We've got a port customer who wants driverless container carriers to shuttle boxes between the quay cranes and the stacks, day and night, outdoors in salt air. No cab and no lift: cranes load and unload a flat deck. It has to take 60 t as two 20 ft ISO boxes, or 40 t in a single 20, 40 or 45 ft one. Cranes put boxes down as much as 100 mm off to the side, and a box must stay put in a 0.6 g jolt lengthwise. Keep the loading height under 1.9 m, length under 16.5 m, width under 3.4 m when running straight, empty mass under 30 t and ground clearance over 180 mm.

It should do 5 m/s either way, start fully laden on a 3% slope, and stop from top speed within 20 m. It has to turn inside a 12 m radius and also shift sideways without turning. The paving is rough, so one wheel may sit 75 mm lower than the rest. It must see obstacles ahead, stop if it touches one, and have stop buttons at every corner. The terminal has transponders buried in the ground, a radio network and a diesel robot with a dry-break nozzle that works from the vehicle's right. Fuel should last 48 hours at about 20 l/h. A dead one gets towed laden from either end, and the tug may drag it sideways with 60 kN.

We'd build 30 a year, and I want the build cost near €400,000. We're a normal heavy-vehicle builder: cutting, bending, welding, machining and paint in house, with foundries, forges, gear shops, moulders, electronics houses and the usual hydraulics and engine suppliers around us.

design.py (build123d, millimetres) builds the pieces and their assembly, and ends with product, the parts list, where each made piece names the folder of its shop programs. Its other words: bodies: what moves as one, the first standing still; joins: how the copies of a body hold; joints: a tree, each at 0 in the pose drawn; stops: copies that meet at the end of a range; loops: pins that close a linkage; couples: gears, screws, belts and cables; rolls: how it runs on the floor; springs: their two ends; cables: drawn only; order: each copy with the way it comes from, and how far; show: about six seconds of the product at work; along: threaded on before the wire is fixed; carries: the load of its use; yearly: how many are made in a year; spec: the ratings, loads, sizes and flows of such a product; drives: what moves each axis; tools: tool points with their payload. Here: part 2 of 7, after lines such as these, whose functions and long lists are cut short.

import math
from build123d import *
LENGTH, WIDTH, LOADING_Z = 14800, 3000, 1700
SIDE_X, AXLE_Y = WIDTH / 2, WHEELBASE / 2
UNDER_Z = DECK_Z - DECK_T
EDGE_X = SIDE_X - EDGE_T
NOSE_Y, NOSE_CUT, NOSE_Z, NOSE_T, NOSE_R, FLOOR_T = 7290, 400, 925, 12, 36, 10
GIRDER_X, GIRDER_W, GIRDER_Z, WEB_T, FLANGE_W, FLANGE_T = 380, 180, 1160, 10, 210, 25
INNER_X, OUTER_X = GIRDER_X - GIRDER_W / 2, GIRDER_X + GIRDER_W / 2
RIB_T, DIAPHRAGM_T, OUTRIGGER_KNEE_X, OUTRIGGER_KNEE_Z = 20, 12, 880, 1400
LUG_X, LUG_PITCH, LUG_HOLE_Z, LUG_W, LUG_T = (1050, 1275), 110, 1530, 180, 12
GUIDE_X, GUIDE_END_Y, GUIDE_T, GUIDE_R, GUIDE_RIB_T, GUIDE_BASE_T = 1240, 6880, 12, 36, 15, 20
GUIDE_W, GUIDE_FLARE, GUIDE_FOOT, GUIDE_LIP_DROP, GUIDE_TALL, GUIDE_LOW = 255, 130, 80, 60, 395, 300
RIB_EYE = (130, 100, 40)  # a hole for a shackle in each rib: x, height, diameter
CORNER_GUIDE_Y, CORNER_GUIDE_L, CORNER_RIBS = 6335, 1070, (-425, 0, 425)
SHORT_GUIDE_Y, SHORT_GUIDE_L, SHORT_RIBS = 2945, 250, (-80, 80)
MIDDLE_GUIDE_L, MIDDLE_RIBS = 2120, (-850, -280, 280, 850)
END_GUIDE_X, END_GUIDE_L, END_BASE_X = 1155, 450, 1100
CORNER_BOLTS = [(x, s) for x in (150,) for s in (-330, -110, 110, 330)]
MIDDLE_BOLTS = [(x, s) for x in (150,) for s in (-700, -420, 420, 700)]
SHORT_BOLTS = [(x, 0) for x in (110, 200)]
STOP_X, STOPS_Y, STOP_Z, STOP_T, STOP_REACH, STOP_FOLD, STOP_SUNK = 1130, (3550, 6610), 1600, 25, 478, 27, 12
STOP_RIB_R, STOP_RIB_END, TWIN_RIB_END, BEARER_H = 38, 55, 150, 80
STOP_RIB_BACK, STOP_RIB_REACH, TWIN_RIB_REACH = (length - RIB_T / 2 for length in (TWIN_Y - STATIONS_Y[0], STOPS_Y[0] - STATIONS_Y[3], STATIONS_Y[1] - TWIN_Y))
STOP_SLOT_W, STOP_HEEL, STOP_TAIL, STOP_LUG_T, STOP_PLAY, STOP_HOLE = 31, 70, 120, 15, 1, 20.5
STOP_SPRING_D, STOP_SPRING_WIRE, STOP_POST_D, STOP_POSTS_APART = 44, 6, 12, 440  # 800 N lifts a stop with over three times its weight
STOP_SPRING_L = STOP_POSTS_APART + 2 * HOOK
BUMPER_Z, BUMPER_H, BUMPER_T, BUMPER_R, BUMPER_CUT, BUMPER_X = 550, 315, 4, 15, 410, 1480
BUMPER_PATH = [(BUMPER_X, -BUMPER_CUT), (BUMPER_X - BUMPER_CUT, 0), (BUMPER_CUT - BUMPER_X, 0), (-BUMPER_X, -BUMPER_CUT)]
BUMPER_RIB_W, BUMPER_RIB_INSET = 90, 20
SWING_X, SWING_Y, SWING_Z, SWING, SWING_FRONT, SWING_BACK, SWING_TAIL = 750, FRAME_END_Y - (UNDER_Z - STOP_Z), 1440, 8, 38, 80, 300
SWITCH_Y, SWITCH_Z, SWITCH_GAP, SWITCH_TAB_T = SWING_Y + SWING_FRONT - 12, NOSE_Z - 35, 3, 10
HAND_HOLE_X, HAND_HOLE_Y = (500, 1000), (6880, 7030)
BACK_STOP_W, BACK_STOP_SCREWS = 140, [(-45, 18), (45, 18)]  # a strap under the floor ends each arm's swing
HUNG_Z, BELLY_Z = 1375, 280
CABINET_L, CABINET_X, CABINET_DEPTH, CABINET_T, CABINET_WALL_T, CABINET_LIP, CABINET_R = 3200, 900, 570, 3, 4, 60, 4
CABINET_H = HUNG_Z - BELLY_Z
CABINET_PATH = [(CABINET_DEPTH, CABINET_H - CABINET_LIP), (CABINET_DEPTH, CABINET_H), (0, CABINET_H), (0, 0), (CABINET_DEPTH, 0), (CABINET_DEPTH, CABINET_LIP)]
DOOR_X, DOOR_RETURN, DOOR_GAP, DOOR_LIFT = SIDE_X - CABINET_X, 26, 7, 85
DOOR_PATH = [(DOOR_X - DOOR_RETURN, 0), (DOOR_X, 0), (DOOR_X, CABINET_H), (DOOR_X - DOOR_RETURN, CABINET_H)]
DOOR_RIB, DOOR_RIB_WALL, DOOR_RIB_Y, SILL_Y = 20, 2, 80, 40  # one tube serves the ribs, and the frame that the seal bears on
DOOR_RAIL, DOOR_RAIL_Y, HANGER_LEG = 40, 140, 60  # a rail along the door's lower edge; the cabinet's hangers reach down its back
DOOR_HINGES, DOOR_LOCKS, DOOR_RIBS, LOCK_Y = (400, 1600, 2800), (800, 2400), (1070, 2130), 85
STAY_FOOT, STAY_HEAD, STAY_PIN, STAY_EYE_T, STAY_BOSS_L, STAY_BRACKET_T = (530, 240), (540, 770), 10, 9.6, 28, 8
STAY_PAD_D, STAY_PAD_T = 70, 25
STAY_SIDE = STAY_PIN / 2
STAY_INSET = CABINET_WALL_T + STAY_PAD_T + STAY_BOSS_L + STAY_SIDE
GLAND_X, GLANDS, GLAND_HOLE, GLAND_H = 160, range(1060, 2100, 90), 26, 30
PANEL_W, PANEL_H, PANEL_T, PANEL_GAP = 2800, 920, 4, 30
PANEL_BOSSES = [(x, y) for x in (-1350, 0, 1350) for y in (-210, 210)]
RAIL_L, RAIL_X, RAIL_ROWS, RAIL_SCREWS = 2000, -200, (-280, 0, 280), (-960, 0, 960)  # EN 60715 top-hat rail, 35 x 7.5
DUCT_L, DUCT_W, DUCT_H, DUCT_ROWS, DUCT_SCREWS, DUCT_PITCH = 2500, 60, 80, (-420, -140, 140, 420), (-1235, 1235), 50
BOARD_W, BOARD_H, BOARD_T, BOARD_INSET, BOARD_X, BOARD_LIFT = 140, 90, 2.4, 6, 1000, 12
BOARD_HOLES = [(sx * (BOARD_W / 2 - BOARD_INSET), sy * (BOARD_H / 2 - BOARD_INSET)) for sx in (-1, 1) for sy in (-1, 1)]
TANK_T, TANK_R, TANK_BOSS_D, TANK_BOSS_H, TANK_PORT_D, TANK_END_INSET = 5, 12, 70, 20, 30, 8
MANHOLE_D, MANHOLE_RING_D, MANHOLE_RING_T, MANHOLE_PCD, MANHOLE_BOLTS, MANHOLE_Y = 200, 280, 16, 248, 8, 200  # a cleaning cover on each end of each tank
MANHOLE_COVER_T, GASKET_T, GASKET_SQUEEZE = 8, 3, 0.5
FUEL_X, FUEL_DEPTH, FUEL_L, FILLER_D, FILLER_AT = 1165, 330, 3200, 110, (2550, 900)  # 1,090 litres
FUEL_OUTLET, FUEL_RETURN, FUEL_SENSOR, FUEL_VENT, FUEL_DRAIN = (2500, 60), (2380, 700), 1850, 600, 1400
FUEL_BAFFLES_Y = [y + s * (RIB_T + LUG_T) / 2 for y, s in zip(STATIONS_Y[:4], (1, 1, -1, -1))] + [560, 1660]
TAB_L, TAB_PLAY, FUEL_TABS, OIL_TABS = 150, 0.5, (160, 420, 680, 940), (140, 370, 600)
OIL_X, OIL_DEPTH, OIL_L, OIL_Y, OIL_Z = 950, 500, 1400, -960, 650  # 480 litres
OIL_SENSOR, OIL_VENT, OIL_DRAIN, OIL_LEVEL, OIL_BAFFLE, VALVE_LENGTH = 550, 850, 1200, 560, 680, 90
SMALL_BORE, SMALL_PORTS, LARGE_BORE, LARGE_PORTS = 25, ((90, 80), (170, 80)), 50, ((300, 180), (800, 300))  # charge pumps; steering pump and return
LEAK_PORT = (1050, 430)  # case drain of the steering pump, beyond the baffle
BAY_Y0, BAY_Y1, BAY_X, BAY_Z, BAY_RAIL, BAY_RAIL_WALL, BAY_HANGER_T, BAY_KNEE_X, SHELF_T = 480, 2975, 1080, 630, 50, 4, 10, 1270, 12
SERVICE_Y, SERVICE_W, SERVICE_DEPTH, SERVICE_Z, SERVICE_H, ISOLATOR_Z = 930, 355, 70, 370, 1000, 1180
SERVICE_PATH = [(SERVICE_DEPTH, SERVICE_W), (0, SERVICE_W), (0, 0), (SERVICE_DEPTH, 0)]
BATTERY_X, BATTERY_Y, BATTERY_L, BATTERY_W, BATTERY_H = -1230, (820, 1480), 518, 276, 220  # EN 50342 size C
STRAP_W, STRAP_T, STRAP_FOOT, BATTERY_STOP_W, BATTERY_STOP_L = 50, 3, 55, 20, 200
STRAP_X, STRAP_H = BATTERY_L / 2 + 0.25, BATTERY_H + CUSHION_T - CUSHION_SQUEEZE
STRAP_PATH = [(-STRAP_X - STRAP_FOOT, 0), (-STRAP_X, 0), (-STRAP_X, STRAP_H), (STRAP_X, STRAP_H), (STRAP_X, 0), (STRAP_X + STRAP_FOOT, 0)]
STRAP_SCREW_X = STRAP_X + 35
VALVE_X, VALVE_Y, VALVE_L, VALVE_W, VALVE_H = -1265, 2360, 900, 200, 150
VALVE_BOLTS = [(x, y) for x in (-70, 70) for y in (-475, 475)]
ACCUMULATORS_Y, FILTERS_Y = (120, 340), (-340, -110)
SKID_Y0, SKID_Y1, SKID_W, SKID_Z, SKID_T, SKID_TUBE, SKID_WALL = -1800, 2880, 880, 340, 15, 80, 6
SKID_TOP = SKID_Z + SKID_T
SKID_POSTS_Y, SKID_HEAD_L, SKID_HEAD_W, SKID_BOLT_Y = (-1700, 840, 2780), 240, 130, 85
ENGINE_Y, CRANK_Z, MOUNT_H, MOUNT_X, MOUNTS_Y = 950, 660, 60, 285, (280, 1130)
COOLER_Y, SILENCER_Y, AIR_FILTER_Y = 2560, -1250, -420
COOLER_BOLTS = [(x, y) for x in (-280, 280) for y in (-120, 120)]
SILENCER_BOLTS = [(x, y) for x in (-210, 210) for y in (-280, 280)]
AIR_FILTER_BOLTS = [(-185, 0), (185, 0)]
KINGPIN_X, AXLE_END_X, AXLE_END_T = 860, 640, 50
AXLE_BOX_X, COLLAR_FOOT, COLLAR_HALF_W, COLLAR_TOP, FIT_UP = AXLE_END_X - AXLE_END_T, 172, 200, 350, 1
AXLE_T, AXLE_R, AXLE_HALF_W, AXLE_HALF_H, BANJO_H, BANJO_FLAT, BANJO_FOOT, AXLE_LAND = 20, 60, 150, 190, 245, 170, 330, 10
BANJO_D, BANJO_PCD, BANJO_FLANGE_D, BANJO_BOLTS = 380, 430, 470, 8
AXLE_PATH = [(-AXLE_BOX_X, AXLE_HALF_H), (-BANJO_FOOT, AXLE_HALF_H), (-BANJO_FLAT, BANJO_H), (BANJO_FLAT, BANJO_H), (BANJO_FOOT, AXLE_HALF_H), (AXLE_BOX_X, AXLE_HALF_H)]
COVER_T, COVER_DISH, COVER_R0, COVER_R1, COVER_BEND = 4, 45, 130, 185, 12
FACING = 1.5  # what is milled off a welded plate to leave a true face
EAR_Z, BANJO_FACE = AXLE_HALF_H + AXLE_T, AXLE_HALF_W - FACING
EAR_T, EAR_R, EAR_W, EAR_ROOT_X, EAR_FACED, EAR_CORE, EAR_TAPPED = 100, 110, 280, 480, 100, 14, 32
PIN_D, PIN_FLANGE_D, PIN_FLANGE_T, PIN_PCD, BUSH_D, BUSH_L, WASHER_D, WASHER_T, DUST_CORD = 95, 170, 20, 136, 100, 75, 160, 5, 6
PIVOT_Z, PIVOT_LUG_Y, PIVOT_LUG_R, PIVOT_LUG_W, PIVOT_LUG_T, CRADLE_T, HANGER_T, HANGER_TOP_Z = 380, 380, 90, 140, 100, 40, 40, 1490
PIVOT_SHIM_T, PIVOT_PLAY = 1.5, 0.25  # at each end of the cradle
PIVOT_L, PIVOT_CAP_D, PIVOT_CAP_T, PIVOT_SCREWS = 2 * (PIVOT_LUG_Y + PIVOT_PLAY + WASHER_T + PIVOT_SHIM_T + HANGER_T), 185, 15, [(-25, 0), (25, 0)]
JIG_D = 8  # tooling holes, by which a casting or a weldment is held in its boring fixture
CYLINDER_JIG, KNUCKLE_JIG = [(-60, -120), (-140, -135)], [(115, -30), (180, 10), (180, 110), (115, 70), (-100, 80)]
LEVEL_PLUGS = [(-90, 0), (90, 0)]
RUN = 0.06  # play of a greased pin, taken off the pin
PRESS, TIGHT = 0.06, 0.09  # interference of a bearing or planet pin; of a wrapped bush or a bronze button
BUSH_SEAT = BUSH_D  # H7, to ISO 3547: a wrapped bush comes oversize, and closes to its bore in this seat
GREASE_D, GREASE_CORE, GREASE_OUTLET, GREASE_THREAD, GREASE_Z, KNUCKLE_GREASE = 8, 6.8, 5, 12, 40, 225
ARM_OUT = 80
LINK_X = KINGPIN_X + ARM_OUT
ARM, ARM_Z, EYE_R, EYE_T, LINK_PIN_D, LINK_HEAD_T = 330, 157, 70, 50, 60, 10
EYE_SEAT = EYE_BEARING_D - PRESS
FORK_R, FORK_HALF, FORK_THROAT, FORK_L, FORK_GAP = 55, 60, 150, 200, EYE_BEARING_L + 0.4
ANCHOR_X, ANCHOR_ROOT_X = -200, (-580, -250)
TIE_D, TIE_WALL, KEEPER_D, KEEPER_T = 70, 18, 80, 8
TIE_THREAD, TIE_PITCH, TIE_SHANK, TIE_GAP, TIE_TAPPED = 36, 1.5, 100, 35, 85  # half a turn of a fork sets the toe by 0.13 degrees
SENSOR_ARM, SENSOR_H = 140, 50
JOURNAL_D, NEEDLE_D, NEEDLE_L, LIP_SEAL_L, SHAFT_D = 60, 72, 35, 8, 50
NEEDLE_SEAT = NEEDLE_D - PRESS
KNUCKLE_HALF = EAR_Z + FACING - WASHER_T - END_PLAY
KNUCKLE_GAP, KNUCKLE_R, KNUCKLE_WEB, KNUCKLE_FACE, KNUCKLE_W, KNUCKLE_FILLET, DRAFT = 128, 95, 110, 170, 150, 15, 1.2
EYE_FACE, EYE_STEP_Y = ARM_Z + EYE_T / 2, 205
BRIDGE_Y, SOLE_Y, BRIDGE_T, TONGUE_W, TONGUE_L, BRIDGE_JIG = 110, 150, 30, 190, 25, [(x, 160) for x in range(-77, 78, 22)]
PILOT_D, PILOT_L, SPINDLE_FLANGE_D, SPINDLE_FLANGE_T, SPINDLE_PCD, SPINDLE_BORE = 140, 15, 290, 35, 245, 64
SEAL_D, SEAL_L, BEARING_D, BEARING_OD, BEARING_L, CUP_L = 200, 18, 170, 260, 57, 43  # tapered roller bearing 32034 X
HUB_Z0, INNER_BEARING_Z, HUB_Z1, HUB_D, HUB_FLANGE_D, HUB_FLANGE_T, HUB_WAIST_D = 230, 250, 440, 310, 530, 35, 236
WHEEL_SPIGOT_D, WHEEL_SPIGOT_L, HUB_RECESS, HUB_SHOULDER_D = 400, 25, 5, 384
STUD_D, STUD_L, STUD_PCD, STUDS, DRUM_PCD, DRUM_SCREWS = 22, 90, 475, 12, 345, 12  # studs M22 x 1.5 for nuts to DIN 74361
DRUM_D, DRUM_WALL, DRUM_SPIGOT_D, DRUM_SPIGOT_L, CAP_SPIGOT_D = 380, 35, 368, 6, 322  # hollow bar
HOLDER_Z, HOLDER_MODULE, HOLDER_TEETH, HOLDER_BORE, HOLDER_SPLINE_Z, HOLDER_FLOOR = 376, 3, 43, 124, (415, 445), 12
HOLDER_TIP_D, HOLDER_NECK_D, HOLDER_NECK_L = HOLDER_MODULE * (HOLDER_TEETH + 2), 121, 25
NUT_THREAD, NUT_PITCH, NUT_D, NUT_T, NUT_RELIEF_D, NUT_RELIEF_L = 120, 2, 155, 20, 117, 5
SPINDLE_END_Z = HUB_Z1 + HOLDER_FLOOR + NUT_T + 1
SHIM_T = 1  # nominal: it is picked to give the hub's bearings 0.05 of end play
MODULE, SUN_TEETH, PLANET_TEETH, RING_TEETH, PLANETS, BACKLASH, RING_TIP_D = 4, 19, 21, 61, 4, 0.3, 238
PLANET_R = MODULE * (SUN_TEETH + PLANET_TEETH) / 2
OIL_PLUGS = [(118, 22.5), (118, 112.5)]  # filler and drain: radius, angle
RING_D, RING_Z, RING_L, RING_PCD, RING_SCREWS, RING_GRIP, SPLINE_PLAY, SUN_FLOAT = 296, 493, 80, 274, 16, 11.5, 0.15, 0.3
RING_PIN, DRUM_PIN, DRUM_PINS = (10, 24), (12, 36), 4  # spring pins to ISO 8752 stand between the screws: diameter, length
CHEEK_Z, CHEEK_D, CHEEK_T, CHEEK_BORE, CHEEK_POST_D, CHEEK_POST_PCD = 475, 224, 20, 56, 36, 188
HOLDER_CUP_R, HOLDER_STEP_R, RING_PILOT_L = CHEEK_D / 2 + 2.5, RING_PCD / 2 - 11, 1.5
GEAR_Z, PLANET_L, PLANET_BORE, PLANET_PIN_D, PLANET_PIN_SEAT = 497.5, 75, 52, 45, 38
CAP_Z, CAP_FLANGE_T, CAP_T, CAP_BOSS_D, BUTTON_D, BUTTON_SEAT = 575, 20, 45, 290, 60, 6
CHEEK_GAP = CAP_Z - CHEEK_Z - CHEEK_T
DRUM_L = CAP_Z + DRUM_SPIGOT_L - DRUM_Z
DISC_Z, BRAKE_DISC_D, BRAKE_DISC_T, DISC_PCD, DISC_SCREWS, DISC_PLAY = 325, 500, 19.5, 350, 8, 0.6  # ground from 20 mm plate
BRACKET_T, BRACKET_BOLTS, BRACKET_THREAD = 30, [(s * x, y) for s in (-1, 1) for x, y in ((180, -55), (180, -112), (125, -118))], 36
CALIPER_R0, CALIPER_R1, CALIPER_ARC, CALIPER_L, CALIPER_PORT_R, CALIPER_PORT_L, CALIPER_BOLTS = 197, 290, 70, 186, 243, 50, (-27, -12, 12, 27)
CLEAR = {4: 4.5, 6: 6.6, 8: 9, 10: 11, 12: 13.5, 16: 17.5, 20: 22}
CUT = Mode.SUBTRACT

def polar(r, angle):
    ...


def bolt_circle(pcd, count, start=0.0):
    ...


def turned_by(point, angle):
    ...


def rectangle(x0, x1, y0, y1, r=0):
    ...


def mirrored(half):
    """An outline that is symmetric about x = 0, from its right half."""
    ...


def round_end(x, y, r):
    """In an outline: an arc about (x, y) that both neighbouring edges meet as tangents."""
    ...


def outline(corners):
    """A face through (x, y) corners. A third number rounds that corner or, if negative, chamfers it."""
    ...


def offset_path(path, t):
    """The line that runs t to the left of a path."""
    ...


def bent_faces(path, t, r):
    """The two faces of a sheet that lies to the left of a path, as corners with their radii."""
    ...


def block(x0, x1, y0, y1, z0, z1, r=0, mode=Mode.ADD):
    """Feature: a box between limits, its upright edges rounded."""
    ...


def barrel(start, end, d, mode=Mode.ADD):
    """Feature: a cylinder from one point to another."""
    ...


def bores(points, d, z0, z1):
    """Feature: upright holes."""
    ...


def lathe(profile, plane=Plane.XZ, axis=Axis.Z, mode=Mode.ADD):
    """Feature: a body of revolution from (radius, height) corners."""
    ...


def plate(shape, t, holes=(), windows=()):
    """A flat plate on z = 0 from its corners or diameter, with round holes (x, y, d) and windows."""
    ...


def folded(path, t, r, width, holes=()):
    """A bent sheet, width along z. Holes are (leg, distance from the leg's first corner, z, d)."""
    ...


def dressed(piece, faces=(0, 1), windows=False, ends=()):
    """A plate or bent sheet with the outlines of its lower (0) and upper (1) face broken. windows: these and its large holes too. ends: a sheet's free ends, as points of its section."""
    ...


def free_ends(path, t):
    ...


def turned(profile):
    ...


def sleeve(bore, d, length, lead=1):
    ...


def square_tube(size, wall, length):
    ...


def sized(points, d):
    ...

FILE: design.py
def make_shelf():
    x0, x1, notch = 25 - SIDE_X, 20 - BAY_X, BAY_RAIL + SERVICE_DEPTH + 5 - SIDE_X
    y0, y1 = SERVICE_Y - 5, SERVICE_Y + SERVICE_W + 5
    corners = [(x1, BAY_Y0), (x1, BAY_Y1), (x0, BAY_Y1), (x0, y1), (notch, y1), (notch, y0), (x0, y0), (x0, BAY_Y0)]
    holes = [(BATTERY_X, y + s * STRAP_SCREW_X, 8) for y in BATTERY_Y for s in (-1, 1)]
    holes += [(VALVE_X + x, VALVE_Y + y, 12) for x, y in VALVE_BOLTS] + [(VALVE_X, VALVE_Y + y, 70) for y in FILTERS_Y]
    return dressed(plate([(x - VALVE_X, y - VALVE_Y) for x, y in corners], SHELF_T, [(x - VALVE_X, y - VALVE_Y, d) for x, y, d in holes]))


def make_service_panel():
    z = ISOLATOR_Z - SERVICE_Z
    return dressed(folded(SERVICE_PATH, CABINET_T, CABINET_R, SERVICE_H, [(1, SERVICE_W / 2 + s, z, d) for s, d in ((-40, CLEAR[6]), (0, 44), (40, CLEAR[6]))]), ends=free_ends(SERVICE_PATH, CABINET_T))


def make_battery_stop():
    return plate(rectangle(-BATTERY_STOP_W / 2, BATTERY_STOP_W / 2, -BATTERY_STOP_L / 2, BATTERY_STOP_L / 2), SHELF_T)


def make_battery_strap():
    holes = [(0, STRAP_X + STRAP_FOOT - STRAP_SCREW_X, STRAP_W / 2, CLEAR[8]), (4, STRAP_SCREW_X - STRAP_X, STRAP_W / 2, CLEAR[8])]
    return folded(STRAP_PATH, STRAP_T, CABINET_R, STRAP_W, holes)


# ---------------------------------------------------------------- guides, end stops, bumpers

def guide_path(height):
    return [(GUIDE_W, height - GUIDE_LIP_DROP), (GUIDE_FLARE, height), (0, GUIDE_FOOT), (0, 0)]


def guide_plate(height, length):
    path = guide_path(height)
    return dressed(folded(path, GUIDE_T, GUIDE_R, length), ends=free_ends(path, GUIDE_T)[::2])


def guide_rib(height):
    lip, ridge, knee, _ = bent_faces(guide_path(height), GUIDE_T, GUIDE_R)[1]
    return plate([lip, ridge, knee, (GUIDE_T, GUIDE_BASE_T, -12), (lip[0], GUIDE_BASE_T)], GUIDE_RIB_T, [RIB_EYE])


def guide_base(length, bolts):
    return plate(rectangle(GUIDE_T, GUIDE_W, -length / 2, length / 2), GUIDE_BASE_T, sized(bolts, CLEAR[20]))


def make_corner_guide():
    return guide_plate(GUIDE_TALL, CORNER_GUIDE_L)


def make_end_guide():
    return guide_plate(GUIDE_TALL, END_GUIDE_L)


def make_short_guide():
    return guide_plate(GUIDE_TALL, SHORT_GUIDE_L)


def make_middle_guide():
    return guide_plate(GUIDE_LOW, MIDDLE_GUIDE_L)


def make_tall_rib():
    return guide_rib(GUIDE_TALL)


def make_low_rib():
    return guide_rib(GUIDE_LOW)


def make_corner_base():
    return guide_base(CORNER_GUIDE_L, CORNER_BOLTS)


def make_short_base():
    return guide_base(SHORT_GUIDE_L, SHORT_BOLTS)


def make_middle_base():
    return guide_base(MIDDLE_GUIDE_L, MIDDLE_BOLTS)


def make_end_stop():
    """Drawn folded, pivot at the origin. Its toe meets the deck from below when it stands, its heel when it lies."""
    deck, top = UNDER_Z - STOP_Z, LOADING_Z - STOP_SUNK - STOP_Z
    tail = turned_by((0, -STOP_TAIL), -STOP_FOLD)
    nose = math.degrees(math.asin(top / STOP_REACH))
    toe = [turned_by(p, -STOP_FOLD) for p in ((STOP_REACH + 32, deck - 26), (STOP_REACH + 32, deck), (math.sqrt(STOP_REACH ** 2 - deck ** 2), deck))]
    sweep = (nose - math.degrees(math.atan2(toe[2][1], toe[2][0]))) / 2
    face = (*polar(STOP_REACH / math.cos(math.radians(sweep)), nose - sweep), STOP_REACH)
    corners = [(-25, top), (-55, deck), (-95, deck), (-95, 0), round_end(*tail, 28), (40, -55, 60), *toe, face, polar(STOP_REACH, nose)]
    window = [(130, top - 45, 15), (130, -25, 15), (STOP_REACH - 65, -125, 15), (STOP_REACH - 50, top - 45, 15)]
    return plate(corners, STOP_T, [(0, 0, STOP_HOLE), (*tail, STOP_POST_D)], [window])


def stop_rib(reach, depth):
    """Pivot at the origin. It is so deep where it meets the outrigger ahead."""
    top = UNDER_Z - STOP_Z
    corners = [(reach, top, -15), (-STOP_RIB_BACK, top, -15), (-STOP_RIB_BACK, top - STOP_RIB_END), round_end(0, 0, STOP_RIB_R), (reach, top - depth)]
    return plate(corners, STOP_LUG_T, [(0, 0, STOP_HOLE)])


def make_stop_rib():
    return stop_rib(STOP_RIB_REACH, STOP_RIB_END)


def make_twin_rib():
    return stop_rib(TWIN_RIB_REACH, TWIN_RIB_END)


def make_stop_bearer():
    """From girder to edge beam, over the tyre and the cable ways. Its top edge is at y = 0."""
    span = EDGE_X - OUTER_X
    return plate([(0, -BEARER_H), (span, -BEARER_H), (span, 0, -15), (0, 0, -15)], RIB_T)


def make_stop_lug():
    top = UNDER_Z - STOP_Z
    return plate([(60, top), (-60, top), round_end(0, 0, STOP_RIB_R)], STOP_LUG_T, [(0, 0, STOP_HOLE)])


def spring_lug(tail):
    top = UNDER_Z - STOP_Z + tail
    return plate([(50, top), (-50, top), round_end(0, 0, 22)], STOP_LUG_T, [(0, 0, STOP_POST_D)])


def make_spring_lug():
    return spring_lug(STOP_TAIL)


def make_bumper_lug():
    return spring_lug(SWING_TAIL)


def make_stop_spring():
    r, start = (STOP_SPRING_D - STOP_SPRING_WIRE) / 2, 25
    with BuildPart() as part:
        barrel((0, 0, start), (0, 0, STOP_SPRING_L - start), STOP_SPRING_D)
        bores([(0, 0)], STOP_SPRING_D - 2 * STOP_SPRING_WIRE, 0, STOP_SPRING_L)
        with Locations(*[Pos(0, 0, z) * Rot(90, 0, 0) for z in (r, STOP_SPRING_L - r)]):
            Torus(r, STOP_SPRING_WIRE / 2 - 0.05)
        block(-STOP_SPRING_D, STOP_SPRING_D, -STOP_SPRING_D, STOP_SPRING_D, 0, STOP_SPRING_L, mode=Mode.INTERSECT)
    return part.part


def make_bumper_bar():
    return dressed(folded(BUMPER_PATH, BUMPER_T, BUMPER_R, BUMPER_H), ends=free_ends(BUMPER_PATH, BUMPER_T))


def make_bumper_rib():
    front = bent_faces(BUMPER_PATH, BUMPER_T, BUMPER_R)[1]
    corner = offset_path(BUMPER_PATH, BUMPER_RIB_W)[1]
    tip = (sum(corner) - front[0][1], front[0][1])
    return plate([*front, (-tip[0], tip[1]), (-corner[0], corner[1], 40), (*corner, 40), tip], BUMPER_T)


def make_bumper_arm():
    """Pivot at the origin, x downward, y toward the bar. Its foot is welded between the bar's ribs."""
    top, bottom = (SWING_Z - BUMPER_Z - z for z in (BUMPER_H - BUMPER_RIB_INSET, BUMPER_RIB_INSET))
    top, bottom, bar, floor = top + BUMPER_T, bottom - BUMPER_T, LENGTH / 2 - BUMPER_T - SWING_Y, SWING_Z - NOSE_Z
    corners = [round_end(0, -SWING_TAIL, 28), (55, -SWING_BACK, 60), (floor + 100, -SWING_BACK, 100), (bottom, bar - 60), (bottom, bar), (top, bar), (top, SWING_FRONT, 20), round_end(0, 0, SWING_FRONT)]
    return plate(corners, STOP_T, [(0, 0, STOP_HOLE), (0, -SWING_TAIL, STOP_POST_D)])


def make_bumper_stop():
    """It bridges the arm's slot, from the edge of the hand hole."""
    swing = math.radians(SWING)
    reach = SWING_Y - SWING_BACK / math.cos(swing) - (SWING_Z - NOSE_Z + FLOOR_T) * math.tan(swing) - HAND_HOLE_Y[1]
    return plate(rectangle(-BACK_STOP_W / 2, BACK_STOP_W / 2, 0, reach, 5), FLOOR_T, sized(BACK_STOP_SCREWS, CLEAR[10]))


def make_switch_tab():
    top = NOSE_Z - SWITCH_Z
    return plate([(25, top), (-25, top), round_end(0, 0, 22)], SWITCH_TAB_T, [(0, 0, 18)])


# ---------------------------------------------------------------- cabinet and tanks: x outward from the back wall, y up, z along the vehicle

def make_hanger_lug():
    top = LUG_HOLE_Z - HUNG_Z
    corners = [(-LUG_W / 2, 0), (LUG_W / 2, 0), (LUG_W / 2, top + 35, 20), (-LUG_W / 2, top + 35, 20)]
    return plate(corners, LUG_T, [(s * LUG_PITCH / 2, top, CLEAR[16]) for s in (-1, 1)])


def make_cabinet_hanger():
    """It is welded across the roof and down the back."""
    holes_y = LUG_HOLE_Z - BELLY_Z
    holes_x = [x + s * LUG_PITCH / 2 - CABINET_X for x in LUG_X for s in (-1, 1)]
    top, front, relief = holes_y + 35, CABINET_DEPTH - 15, 10
    corners = [(0, 15), (0, CABINET_H - relief), (-relief, CABINET_H - relief), (-relief, CABINET_H + relief, relief), (relief, CABINET_H + relief), (relief, CABINET_H), (front, CABINET_H), (front, CABINET_H + 20),
               (holes_x[-1] + 35, CABINET_H + 65, 30), (holes_x[-1] + 35, top, 20), (holes_x[0] - 35, top, 20), (-HANGER_LEG, CABINET_H + 30, 60), (-HANGER_LEG, CABINET_H / 2), (-20, 15)]
    return plate(corners, LUG_T, [(x, holes_y, CLEAR[16]) for x in holes_x])


def make_cabinet_shell():
    glands = [(1, CABINET_DEPTH - GLAND_X, z - CABINET_WALL_T, GLAND_HOLE) for z in GLANDS]
    return dressed(folded(CABINET_PATH, CABINET_T, CABINET_R, CABINET_L - 2 * CABINET_WALL_T, glands), ends=free_ends(CABINET_PATH, CABINET_T))


def make_cabinet_wall():
    return dressed(plate(rectangle(0, DOOR_X, 0, CABINET_H, CABINET_R + CABINET_T), CABINET_WALL_T, [(*STAY_FOOT, CLEAR[8])]))


def make_cabinet_door():
    door = folded(DOOR_PATH, CABINET_T, CABINET_R, CABINET_L - 2 * DOOR_GAP, [(1, LOCK_Y, z - DOOR_GAP, 22.4) for z in DOOR_LOCKS])
    return dressed(door, ends=free_ends(DOOR_PATH, CABINET_T))


def make_door_rib():
    return square_tube(DOOR_RIB, DOOR_RIB_WALL, CABINET_H - DOOR_RIB_Y - DOOR_RAIL_Y - DOOR_RAIL)


def make_door_rail():
    return square_tube(DOOR_RAIL, DOOR_RIB_WALL, CABINET_L - 2 * (STAY_INSET - STAY_SIDE))


def make_door_sill():
    return square_tube(DOOR_RIB, DOOR_RIB_WALL, CABINET_L - 2 * CABINET_WALL_T)


def make_door_jamb():
    return square_tube(DOOR_RIB, DOOR_RIB_WALL, CABINET_H - 2 * SILL_Y - DOOR_RIB)


def make_stay_pad():
    return plate(STAY_PAD_D, STAY_PAD_T, [(0, 0, CLEAR[8])])


def make_stay_bracket():
    """A rib up the whole door, with an ear for the stay."""
    reach, low, high = DOOR_X - CABINET_T - STAY_HEAD[0], DOOR_RIB_Y - STAY_HEAD[1], CABINET_H - DOOR_RIB_Y - STAY_HEAD[1]
    edge = reach - DOOR_RAIL
    return plate([(reach, low), (reach, high), (edge, high, -20), (edge, 70), round_end(0, 0, 15), (edge, -70), (edge, low, -20)], STAY_BRACKET_T, [(0, 0, 8)])


def make_stay_boss():
    return turned([(4, 0), (20, 0, -0.5), (20, STAY_BOSS_L, -0.5), (4, STAY_BOSS_L)])


def make_panel_boss():
    return turned([(4, 0), (20, 0, -0.5), (20, PANEL_GAP, -0.5), (4, PANEL_GAP)])


def make_mounting_plate():
    rails = [(RAIL_X + x, y) for y in RAIL_ROWS for x in RAIL_SCREWS]
    ducts = [(x, y) for y in DUCT_ROWS for x in DUCT_SCREWS]
    holes = sized(PANEL_BOSSES, CLEAR[8]) + sized(rails + ducts, 4) + [(BOARD_X + x, y, 4) for x, y in BOARD_HOLES]
    return plate(rectangle(-PANEL_W / 2, PANEL_W / 2, -PANEL_H / 2, PANEL_H / 2, 10), PANEL_T, holes)


def make_output_board():
    return plate(rectangle(-BOARD_W / 2, BOARD_W / 2, -BOARD_H / 2, BOARD_H / 2), BOARD_T, sized(BOARD_HOLES, 4.3))


def tank_path(depth, height):
    return [(0, 0), (depth, 0), (depth, height), (0, height)]


def tank_wall(depth, height, holes, notch=0, tabs=()):
    """Water runs through the lower notch to the drain, and air through the upper one to the breather."""
    corners = [(0, TANK_T, -notch), (depth - TANK_T, TANK_T, TANK_R), (depth - TANK_T, height - TANK_T, TANK_R), (0, height - TANK_T, -notch)]
    corners += [(x, y + s * TAB_L / 2) for y in reversed(tabs) for x, s in ((0, 1), (-TANK_T, 1), (-TANK_T, -1), (0, -1))]
    return plate(corners, TANK_T, holes)


def tab_slots(baffles, tabs):
    x, y = TANK_T / 2 + TAB_PLAY, TAB_L / 2 + TAB_PLAY
    return [rectangle(at - x, at + x, tab - y, tab + y) for at in baffles for tab in tabs]


def make_fuel_tank_shell():
    ports = [(leg, FUEL_DEPTH / 2, z, TANK_PORT_D) for leg, z in ((0, FUEL_DRAIN), (2, FUEL_SENSOR), (2, FUEL_VENT))]
    return dressed(folded(tank_path(FUEL_DEPTH, CABINET_H), TANK_T, TANK_R, FUEL_L, [(1, FILLER_AT[1], FILLER_AT[0], FILLER_D + 1), *ports]))


def make_fuel_tank_end():
    return tank_wall(FUEL_DEPTH, CABINET_H, [(FUEL_DEPTH / 2, MANHOLE_Y, MANHOLE_D)])


def make_fuel_baffle():
    return tank_wall(FUEL_DEPTH, CABINET_H, [(FUEL_DEPTH / 2, y, 120) for y in (75, CABINET_H / 2, CABINET_H - 75)], 30, FUEL_TABS)


def make_fuel_tank_back():
    back = plate(rectangle(0, FUEL_L, 0, CABINET_H), TANK_T, sized((FUEL_OUTLET, FUEL_RETURN), TANK_PORT_D), tab_slots([FUEL_L - y for y in FUEL_BAFFLES_Y], FUEL_TABS))
    return dressed(back)


def make_oil_tank_shell():
    ports = [(leg, OIL_DEPTH / 2, z, TANK_PORT_D) for leg, z in ((0, OIL_DRAIN), (2, OIL_SENSOR), (2, OIL_VENT))]
    return dressed(folded(tank_path(OIL_DEPTH, HUNG_Z - OIL_Z), TANK_T, TANK_R, OIL_L, ports))


def make_oil_tank_end():
    """One end takes the sight glass, the other the filling coupling."""
    return tank_wall(OIL_DEPTH, HUNG_Z - OIL_Z, [(OIL_DEPTH / 2, MANHOLE_Y, MANHOLE_D), (OIL_DEPTH / 2, OIL_LEVEL, TANK_PORT_D)])


def make_oil_baffle():
    """It parts the return from the outlets. The oil passes on the far side, above the sediment."""
    return tank_wall(OIL_DEPTH, HUNG_Z - OIL_Z, [(OIL_DEPTH - 110, y, 150) for y in (190, 390)], 30, OIL_TABS)


def make_oil_tank_back():
    ports = sized(SMALL_PORTS, SMALL_BORE) + sized(LARGE_PORTS, LARGE_BORE) + [(*LEAK_PORT, TANK_PORT_D)]
    return dressed(plate(rectangle(0, OIL_L, 0, HUNG_Z - OIL_Z), TANK_T, ports, tab_slots([OIL_BAFFLE], OIL_TABS)))


def make_tank_boss():
    return turned([(12, 0), (TANK_BOSS_D / 2, 0, -1), (TANK_BOSS_D / 2, TANK_BOSS_H, -1), (12, TANK_BOSS_H)])


def make_manhole_ring():
    """It is welded tight inside and out, so that the wall closes its threads."""
    return plate(MANHOLE_RING_D, MANHOLE_RING_T, [(0, 0, MANHOLE_D + 10), *sized(bolt_circle(MANHOLE_PCD, MANHOLE_BOLTS), 10)])


def make_manhole_cover():
    return plate(MANHOLE_RING_D, MANHOLE_COVER_T, sized(bolt_circle(MANHOLE_PCD, MANHOLE_BOLTS), CLEAR[10]))


# ---------------------------------------------------------------- skid

def make_skid_plate():
    holes = [(s * MOUNT_X, ENGINE_Y + y, 16) for s in (-1, 1) for y in MOUNTS_Y]
    for y0, bolts in ((COOLER_Y, COOLER_BOLTS), (SILENCER_Y, SILENCER_BOLTS), (AIR_FILTER_Y, AIR_FILTER_BOLTS)):
        holes += [(x, y0 + y, 12) for x, y in bolts]
    windows = [rectangle(-210, 210, ENGINE_Y + 180, ENGINE_Y + 1300, 40), rectangle(-260, 260, -120, ENGINE_Y - 60, 60), rectangle(-130, 130, SKID_Y0 + 100, AIR_FILTER_Y - 260, 60)]
    return dressed(plate(rectangle(-SKID_W / 2, SKID_W / 2, SKID_Y0, SKID_Y1, 30), SKID_T, holes, windows), windows=True)


def make_skid_rail():
    return dressed(square_tube(SKID_TUBE, SKID_WALL, SKID_Y1 - SKID_Y0), windows=True)


def make_skid_post():
    return square_tube(SKID_TUBE, SKID_WALL, GIRDER_Z - SKID_T - SKID_TOP)


def make_skid_head():
    return plate(rectangle(-SKID_HEAD_W / 2, SKID_HEAD_W / 2, -SKID_HEAD_L / 2, SKID_HEAD_L / 2, 15), SKID_T, [(0, s * SKID_BOLT_Y, CLEAR[20]) for s in (-1, 1)])


# ---------------------------------------------------------------- axle housing and steering

def grease_way(mouth, end):
    """Feature: a drilled passage, tapped at its mouth for a nipple."""
    way = (Vector(*end) - Vector(*mouth)).normalized()
    barrel(tuple(Vector(*mouth) - way), tuple(Vector(*mouth) + way * GREASE_THREAD), GREASE_D, CUT)
    barrel(mouth, end, GREASE_CORE, CUT)


def make_axle_web():
    """Its upper face is the outer one; bore and face take the bevel drive or the cover."""
    top = bent_faces(AXLE_PATH, AXLE_T, AXLE_R)[0]
    with BuildPart() as part:
        add(plate(top + [(-x, -y, r) for x, y, r in top], AXLE_T, [(0, 0, BANJO_D), *sized(bolt_circle(BANJO_PCD, BANJO_BOLTS, 22.5), 16)]))
        bores([(0, 0)], BANJO_FLANGE_D + 4, AXLE_T - FACING, AXLE_T)
    return part.part


def make_axle_chord():
    return folded(AXLE_PATH, AXLE_T, AXLE_R, 2 * (AXLE_HALF_W + AXLE_LAND), [(2, BANJO_FLAT, AXLE_HALF_W + AXLE_LAND, 24)])


def make_axle_end():
    """A collar wraps the upper ear, which the wheel lifts. Fillets of 35 run all round the ear on the outer face, and over its top and sides on the inner."""
    half = EAR_W / 2 + FIT_UP
    corners = mirrored([(COLLAR_FOOT, -EAR_Z), (COLLAR_HALF_W, EAR_Z), (COLLAR_HALF_W, COLLAR_TOP, 40)])
    return plate(corners, AXLE_END_T, [(0, 0, NEEDLE_SEAT), *sized(LEVEL_PLUGS, 12)], [rectangle(-half, half, EAR_Z, EAR_Z + EAR_T + FIT_UP)])


def make_axle_bulkhead():
    """It stands under a buffer or seat. Oil passes its corners."""
    half = AXLE_HALF_W - AXLE_T
    return plate(rectangle(-AXLE_HALF_H, AXLE_HALF_H, -half, half, -25), AXLE_T, [(0, 0, 90)])


def ear_plan():
    root, edge = EAR_ROOT_X - KINGPIN_X, AXLE_END_X - KINGPIN_X
    return [(root, EAR_W / 2, 30), (root, -EAR_W / 2, 30), (edge, -EAR_W / 2, 100), round_end(0, 0, EAR_R), (edge, EAR_W / 2, 100)]


def make_axle_ear():
    """Its tip is faced for the thrust washer."""
    with BuildPart() as part:
        add(plate(ear_plan(), EAR_T, [(0, 0, PIN_D), *sized(bolt_circle(PIN_PCD, 4, 45), EAR_CORE)]))
        block(-EAR_FACED, EAR_W, -EAR_W, EAR_W, 0, FACING, mode=CUT)
        bores(bolt_circle(PIN_PCD, 4, 45), 16, EAR_T - EAR_TAPPED, EAR_T)
    return part.part


CRADLE_FOOT = BANJO_H + AXLE_T - PIVOT_Z


def make_cradle_web():
    return plate(rectangle(-PIVOT_LUG_Y, PIVOT_LUG_Y, CRADLE_FOOT, PIVOT_LUG_R), CRADLE_T)


def make_pivot_lug():
    with BuildPart() as part:
        add(plate(rectangle(-PIVOT_LUG_W / 2, PIVOT_LUG_W / 2, CRADLE_FOOT, PIVOT_LUG_R), PIVOT_LUG_T, [(0, 0, BUSH_SEAT)]))
        grease_way((0, PIVOT_LUG_R, PIVOT_LUG_T / 2), (0, 0, PIVOT_LUG_T / 2))
    return part.part


def make_cylinder_lug():
    root = [(x - ANCHOR_X, AXLE_HALF_W - ARM) for x in ANCHOR_ROOT_X]
    return plate([*root, (root[1][0], root[1][1] + 25, 15), round_end(0, 0, EYE_R)], EYE_T, [(0, 0, EYE_SEAT), *sized(CYLINDER_JIG, JIG_D)])


def cover_path():
    return [(0, COVER_DISH), (COVER_R0, COVER_DISH), (COVER_R1, 0), (BANJO_FLANGE_D / 2, 0)]


def make_axle_cover():
    inside, outside = bent_faces(cover_path(), COVER_T, COVER_BEND)
    with BuildPart() as part:
        lathe(inside + outside[::-1])
        bores(bolt_circle(BANJO_PCD, BANJO_BOLTS, 22.5), CLEAR[16], 0, COVER_T)
    return part.part


def make_kingpin():
    """It hangs from its flange, and has an M16 thread for the puller."""
    r, top, length = (PIN_D - RUN) / 2, PIN_FLANGE_T, EAR_T - FACING + WASHER_T + BUSH_L
    with BuildPart() as part:
        lathe([(0, -length), (r, -length, -2), (r, 0), (PIN_FLANGE_D / 2, 0, -1), (PIN_FLANGE_D / 2, top, -1), (8, top), (8, top - 28), (0, top - 28)])
        bores(bolt_circle(PIN_PCD, 4, 45), CLEAR[16], 0, top)
    return part.part


def make_pivot_pin():
    r = (PIN_D - RUN) / 2
    with BuildPart() as part:
        lathe([(0, -PIVOT_L), (r, -PIVOT_L, -2), (r, 0, -2), (0, 0)])
        bores(PIVOT_SCREWS, 16, -32, 0)
    return part.part


def make_pivot_cap():
    """It is bolted to the pin and to a hanger, and keeps the pin from turning and from creeping."""
    return plate(PIVOT_CAP_D, PIVOT_CAP_T, sized(PIVOT_SCREWS + bolt_circle(PIN_PCD, 4, 45), CLEAR[16]))


def make_thrust_washer():
    return sleeve(PIN_D + 0.5, WASHER_D, WASHER_T, 0.5)


def make_pivot_shim():
    """It lies between thrust washer and hanger. Nominal size: a pair is picked, 0.5 to 2.5 thick, that leaves the welded cradle 0.3 to 0.7 of end play"""
    return plate(WASHER_D, PIVOT_SHIM_T, [(0, 0, PIN_D + 0.5)])

def make_link_pin():
    r, end = (LINK_PIN_D - RUN) / 2, -2 * FORK_HALF
    with BuildPart() as part:
        lathe([(0, end + 30), (8, end + 30), (8, end), (r, end, -1), (r, 0), (KEEPER_D / 2, 0, -0.5), (KEEPER_D / 2, LINK_HEAD_T, -1), (0, LINK_HEAD_T)])
        grease_way((0, 0, LINK_HEAD_T), (0, 0, -FORK_HALF - 6))
        barrel((0, 0, -FORK_HALF), (0, LINK_PIN_D, -FORK_HALF), GREASE_OUTLET, CUT)
    return part.part


def make_keeper():
    return plate(KEEPER_D, KEEPER_T, [(0, 0, CLEAR[16])])


def make_tie_rod():
    length = 2 * (LINK_X - FORK_L - TIE_GAP)
    with BuildPart() as part:
        add(plate(TIE_D, length, [(0, 0, TIE_D - 2 * TIE_WALL)]))
        for z in (0, length - TIE_TAPPED):
            bores([(0, 0)], TIE_THREAD, z, z + TIE_TAPPED)
    return part.part


# ---------------------------------------------------------------- wheel end

def knuckle_plan():
    """Ears and arms seen along the kingpin, in (y, z). The arm is waisted for the forks on one side, and for the rim on the other."""
    arm = [(EYE_STEP_Y - 5, ARM_OUT - EYE_R - 6, 30), round_end(ARM, ARM_OUT, EYE_R), (EYE_STEP_Y - 5, ARM_OUT + EYE_R + 4)]
    with BuildSketch() as plan:
        add(outline([round_end(0, 0, KNUCKLE_R), (SOLE_Y, -KNUCKLE_R), *arm, (KNUCKLE_W, KNUCKLE_FACE), (-KNUCKLE_W, KNUCKLE_FACE)]))
    return plan.sketch


def knuckle_room(bridge_y=BRIDGE_Y):
    """The room between the ears, with draft both ways from y = 0. From bridge_y on, a bridge ties the roots of the arms."""
    slope = math.tan(math.radians(DRAFT))

    def section(y):
        half, web = KNUCKLE_GAP + abs(y) * slope, KNUCKLE_WEB + abs(y) * slope
        return Pos(0, y, 0) * (Plane.XZ * outline([(-half, -200), (half, -200), (half, web, KNUCKLE_FILLET), (-half, web, KNUCKLE_FILLET)]))

    with BuildPart() as room:
        loft([section(y) for y in (-200, 0, 420)], ruled=True)
        near, far = (KNUCKLE_GAP + y * slope for y in (KNUCKLE_W, 420))
        extrude(outline([(-near, KNUCKLE_W), (near, KNUCKLE_W), (far, 420), (-far, 420)]), 220)
        top = [(y, BRIDGE_T - KNUCKLE_R + (SOLE_Y - y) * slope) for y in (SOLE_Y, bridge_y)]
        extrude(Plane.YZ * outline([(bridge_y, -200), (SOLE_Y, -200), *top]), 200, both=True, mode=CUT)
    return room.part


def knuckle_tongue():
    """It stands out from the bridge, between the steering links. The casting is screwed down by it."""
    with BuildPart() as tongue:
        extrude(Pos(0, SOLE_Y, 0) * (Plane.XZ * outline(rectangle(-TONGUE_W / 2, TONGUE_W / 2, -KNUCKLE_R, BRIDGE_T - KNUCKLE_R))), TONGUE_L, dir=(0, 1, 0), taper=DRAFT)
    return tongue.part


def make_knuckle():
    """Both ears carry an arm, so that one casting serves left and right."""
    with BuildPart() as part:
        extrude(Plane.YZ * knuckle_plan(), KNUCKLE_HALF, both=True)
        add(knuckle_room(), mode=CUT)
        add(knuckle_tongue())
        for s in (-1, 1):
            block(*sorted((s * EYE_FACE, s * 250)), EYE_STEP_Y, 420, -100, 200, mode=CUT)
            barrel((s * KNUCKLE_HALF, 0, SENSOR_ARM), (s * (KNUCKLE_HALF - 24), 0, SENSOR_ARM), 12, CUT)
            grease_way((s * (KNUCKLE_HALF - GREASE_Z), *polar(KNUCKLE_R, KNUCKLE_GREASE)), (s * (KNUCKLE_HALF - GREASE_Z), 0, 0))
        barrel((-250, 0, 0), (250, 0, 0), BUSH_SEAT, CUT)
        barrel((-250, ARM, ARM_OUT), (250, ARM, ARM_OUT), EYE_SEAT, CUT)
        for y, z in KNUCKLE_JIG:
            barrel((-250, y, z), (250, y, z), JIG_D, CUT)
        bores(BRIDGE_JIG, JIG_D, -KNUCKLE_R, 0)
        bores([(0, 0)], PILOT_D, KNUCKLE_WEB - 1, KNUCKLE_FACE)
        bores(bolt_circle(SPINDLE_PCD, 8, 22.5), 20, KNUCKLE_WEB - 8, KNUCKLE_FACE)
        bores(BRACKET_BOLTS, 20, KNUCKLE_FACE - BRACKET_THREAD, KNUCKLE_FACE)
    return part.part


def make_caliper_bracket():
    """It lies on the knuckle's face, round the spindle's flange, and is notched for the caliper's port."""
    half = [(16, 20 - CALIPER_PORT_R, 10), (16, -280), (60, -280, 20), (135, -255, 20), (205, -150, 20), (205, -30, 10)]
    bolts = BRACKET_BOLTS + [polar(CALIPER_PORT_R, angle - 90) for angle in CALIPER_BOLTS]
    return plate(mirrored(half), BRACKET_T, [(0, 0, SPINDLE_FLANGE_D + 6), *sized(bolts, CLEAR[20])])


def make_wheel_brake_disc():
    return plate(BRAKE_DISC_D, BRAKE_DISC_T, [(0, 0, HUB_D), *sized(bolt_circle(DISC_PCD, DISC_SCREWS), CLEAR[16])])


RING_PINS, RING_BOLTS = bolt_circle(RING_PCD, 4), bolt_circle(RING_PCD, RING_SCREWS, 180 / RING_SCREWS)
DRUM_PIN_PLACES, DRUM_PIN_DEPTH = bolt_circle(DRUM_PCD, DRUM_PINS, 180 / DRUM_SCREWS), DRUM_PIN[1] / 2 + 5
RING_PIN_DEPTH = RING_PIN[1] - RING_GRIP + 4.5
PLANET_PINS, CHEEK_POSTS = bolt_circle(2 * PLANET_R, PLANETS), bolt_circle(CHEEK_POST_PCD, PLANETS, 180 / PLANETS)


def spindle_blank():
    """The spindle before its grooves, splines and holes are cut; z = 0 is the face that bears on the knuckle."""
    shoulder, holder, end = (z - KNUCKLE_FACE for z in (INNER_BEARING_Z, HOLDER_Z - SHIM_T, SPINDLE_END_Z))
    neck, relief = HOLDER_SPLINE_Z[0] - HOLDER_NECK_L - KNUCKLE_FACE, HOLDER_SPLINE_Z[1] - KNUCKLE_FACE
    pilot, seat = (PILOT_D - RUN) / 2, NEEDLE_L + LIP_SEAL_L + 2 - PILOT_L
    return turned([(NEEDLE_SEAT / 2, -PILOT_L, -1), (pilot, -PILOT_L, -1), (pilot, 0), (SPINDLE_FLANGE_D / 2, 0, -1), (SPINDLE_FLANGE_D / 2, SPINDLE_FLANGE_T, -1), (SEAL_D / 2, SPINDLE_FLANGE_T, 4),
                   (SEAL_D / 2, shoulder, -1), (BEARING_D / 2, shoulder, 1.5), (BEARING_D / 2, holder, -1), (pilot, holder), (pilot, neck, -1), (HOLDER_TIP_D / 2, neck), (HOLDER_TIP_D / 2, relief),
                   (NUT_THREAD / 2, relief), (NUT_THREAD / 2, end, -1.5), (SPINDLE_BORE / 2, end, -1), (SPINDLE_BORE / 2, seat), (NEEDLE_SEAT / 2, seat)])


def make_spindle():
    start, end = (z - KNUCKLE_FACE for z in HOLDER_SPLINE_Z)
    with BuildPart() as part:
        add(spindle_blank())
        lathe(rectangle(HOLDER_NECK_D / 2, PILOT_D, start - HOLDER_NECK_L, end), mode=CUT)
        lathe(rectangle(NUT_RELIEF_D / 2, PILOT_D, end, end + NUT_RELIEF_L), mode=CUT)
        extrude(Pos(0, 0, start) * gear_face(HOLDER_TEETH, HOLDER_MODULE), end - start, dir=(0, 0, 1))
        bores([(0, 0)], SPINDLE_BORE, start, end)
        bores(bolt_circle(SPINDLE_PCD, 8, 22.5), CLEAR[20], 0, SPINDLE_FLANGE_T)
    return part.part


def make_hub_shim():
    return plate(BEARING_D - 4, SHIM_T, [(0, 0, PILOT_D + 0.5)])


def hub_outside(z0, z1):
    """The cast outside of the hub from z0 to z1, drafted from the back of its flange, which is z = 0."""
    slope = math.tan(math.radians(DRAFT))
    return [(HUB_SHOULDER_D / 2 + z0 * slope, z0), (HUB_SHOULDER_D / 2, 0, 8), (HUB_FLANGE_D / 2, 0), (HUB_FLANGE_D / 2 - z1 * slope, z1)]


def hub_waist(z):
    return HUB_WAIST_D / 2 + abs(z) * math.tan(math.radians(1.5)), z


HUB_BACK, HUB_TOP = HUB_Z1 - HUB_FLANGE_T, HUB_FLANGE_T + WHEEL_SPIGOT_L
HUB_SHOULDERS = (INNER_BEARING_Z + BEARING_L - HUB_BACK, HUB_Z1 - BEARING_L - HUB_BACK)


def make_hub():
    """Its nose centres the brake disc, and its spigot the wheel."""
    start, disc, floor = HUB_Z0 - HUB_BACK, DISC_Z - HUB_BACK, HUB_TOP - HUB_RECESS
    r, nose, spigot, (inner, outer) = (BEARING_OD - PRESS) / 2, (HUB_D - DISC_PLAY) / 2, (WHEEL_SPIGOT_D - 0.3) / 2, HUB_SHOULDERS
    with BuildPart() as part:
        lathe([(nose, start, -1), (nose, disc), *hub_outside(disc, HUB_FLANGE_T), (spigot, HUB_FLANGE_T), (spigot, HUB_TOP, -1), (DRUM_SPIGOT_D / 2, HUB_TOP), (DRUM_SPIGOT_D / 2, floor),
               (r, floor, -1), (r, outer), hub_waist(outer), hub_waist(inner), (r, inner), (r, start, -1)])
        bores(bolt_circle(STUD_PCD, STUDS, 15), STUD_D, 0, HUB_FLANGE_T)
        bores(bolt_circle(DISC_PCD, DISC_SCREWS), 16, disc, disc + 30)
        bores(bolt_circle(DRUM_PCD, DRUM_SCREWS), 12, floor - 22, floor)
        bores(DRUM_PIN_PLACES, DRUM_PIN[0], floor - DRUM_PIN_DEPTH, floor)
    return part.part


def make_hub_drum():
    r, spigot, inside, step = DRUM_D / 2, (DRUM_SPIGOT_D - 0.1) / 2, DRUM_D / 2 - DRUM_WALL, DRUM_SPIGOT_L
    with BuildPart() as part:
        lathe([(inside, 0), (spigot, 0, -0.5), (spigot, step), (r, step), (r, DRUM_L), (CAP_SPIGOT_D / 2, DRUM_L, -0.5), (CAP_SPIGOT_D / 2, DRUM_L - step - 1), (inside, DRUM_L - step - 1)])
        bores(bolt_circle(DRUM_PCD, DRUM_SCREWS), CLEAR[12], 0, DRUM_L)
        for z in (0, DRUM_L - DRUM_PIN_DEPTH):
            bores(DRUM_PIN_PLACES, DRUM_PIN[0], z, z + DRUM_PIN_DEPTH)
    return part.part


def make_planet_carrier():
    step, top, spigot = DRUM_SPIGOT_L, DRUM_SPIGOT_L + CAP_FLANGE_T, (CAP_SPIGOT_D - 0.1) / 2
    with BuildPart() as part:
        lathe([(0, BUTTON_SEAT), (BUTTON_D / 2, BUTTON_SEAT), (BUTTON_D / 2, 0), (spigot, 0, -0.5), (spigot, step), (DRUM_D / 2, step), (DRUM_D / 2, top), (CAP_BOSS_D / 2, top), (CAP_BOSS_D / 2, CAP_T, -3), (0, CAP_T)])
        bores(bolt_circle(DRUM_PCD, DRUM_SCREWS), CLEAR[12], 0, CAP_T)
        bores(DRUM_PIN_PLACES, DRUM_PIN[0], 0, CAP_T)
        bores(PLANET_PINS, PLANET_PIN_SEAT, 0, CAP_T)
        bores(CHEEK_POSTS, CLEAR[16], 0, CAP_T)
        bores([polar(*plug) for plug in OIL_PLUGS], 24, 0, CAP_T)
    return part.part


def make_carrier_cheek():
    """It also keeps the sun in its place."""
    return plate(CHEEK_D, CHEEK_T, [(0, 0, CHEEK_BORE), *sized(PLANET_PINS, PLANET_PIN_SEAT), *sized(CHEEK_POSTS, 16)])


def make_cheek_post():
    return turned([(CLEAR[16] / 2, 0), (CHEEK_POST_D / 2, 0, -0.5), (CHEEK_POST_D / 2, CHEEK_GAP, -0.5), (CLEAR[16] / 2, CHEEK_GAP)])


def holder_blank(bore):
    """A cup on a sleeve; z = 0 is the shoulder of the outer bearing. Its rim is stepped for the heads of the ring's screws."""
    start, top, r, pilot = HOLDER_Z - HUB_Z1, RING_Z - HUB_Z1, RING_D / 2, (RING_TIP_D - 0.2) / 2
    cup, step, rim, teeth = HOLDER_CUP_R, HOLDER_STEP_R, top - RING_GRIP, HOLDER_SPLINE_Z[0] - HOLDER_NECK_L + 2 - HUB_Z1
    return turned([(PILOT_D / 2, start, -1), (BEARING_D / 2, start, -1), (BEARING_D / 2, 0), (SEAL_D / 2, 0, -0.5), (SEAL_D / 2, 3), (step, 3, -2), (step, rim), (r, rim, -1), (r, top, -0.5), (pilot, top),
                   (pilot, top + RING_PILOT_L, -0.5), (cup, top + RING_PILOT_L, -0.5), (cup, HOLDER_FLOOR, 3), (bore / 2, HOLDER_FLOOR), (bore / 2, teeth), (PILOT_D / 2, teeth)])


def holder_teeth():
    """The broached splines; they centre on the tips of the spindle's."""
    return inner_teeth(HOLDER_TEETH, HOLDER_MODULE, HOLDER_BORE, HOLDER_TIP_D + RUN)


def make_ring_holder():
    top = RING_Z - HUB_Z1
    with BuildPart() as part:
        add(holder_blank(HOLDER_BORE - 0.4))
        extrude(outline(holder_teeth()), top, both=True, mode=CUT)
        bores(RING_BOLTS, CLEAR[10], top - RING_GRIP, top)
        bores(RING_PINS, RING_PIN[0], top - RING_GRIP, top)
    return part.part


def tooth_angle(teeth, module, r, thinned):
    """Half the angle of an involute tooth of 20 degrees at radius r."""
    pitch = module * teeth / 2
    base = pitch * math.cos(math.radians(20))
    involute = lambda radius: math.sqrt(max(radius / base, 1) ** 2 - 1) - math.acos(min(base / radius, 1))
    return math.degrees((math.pi * module / 2 - thinned) / (2 * pitch) + involute(pitch) - involute(r))
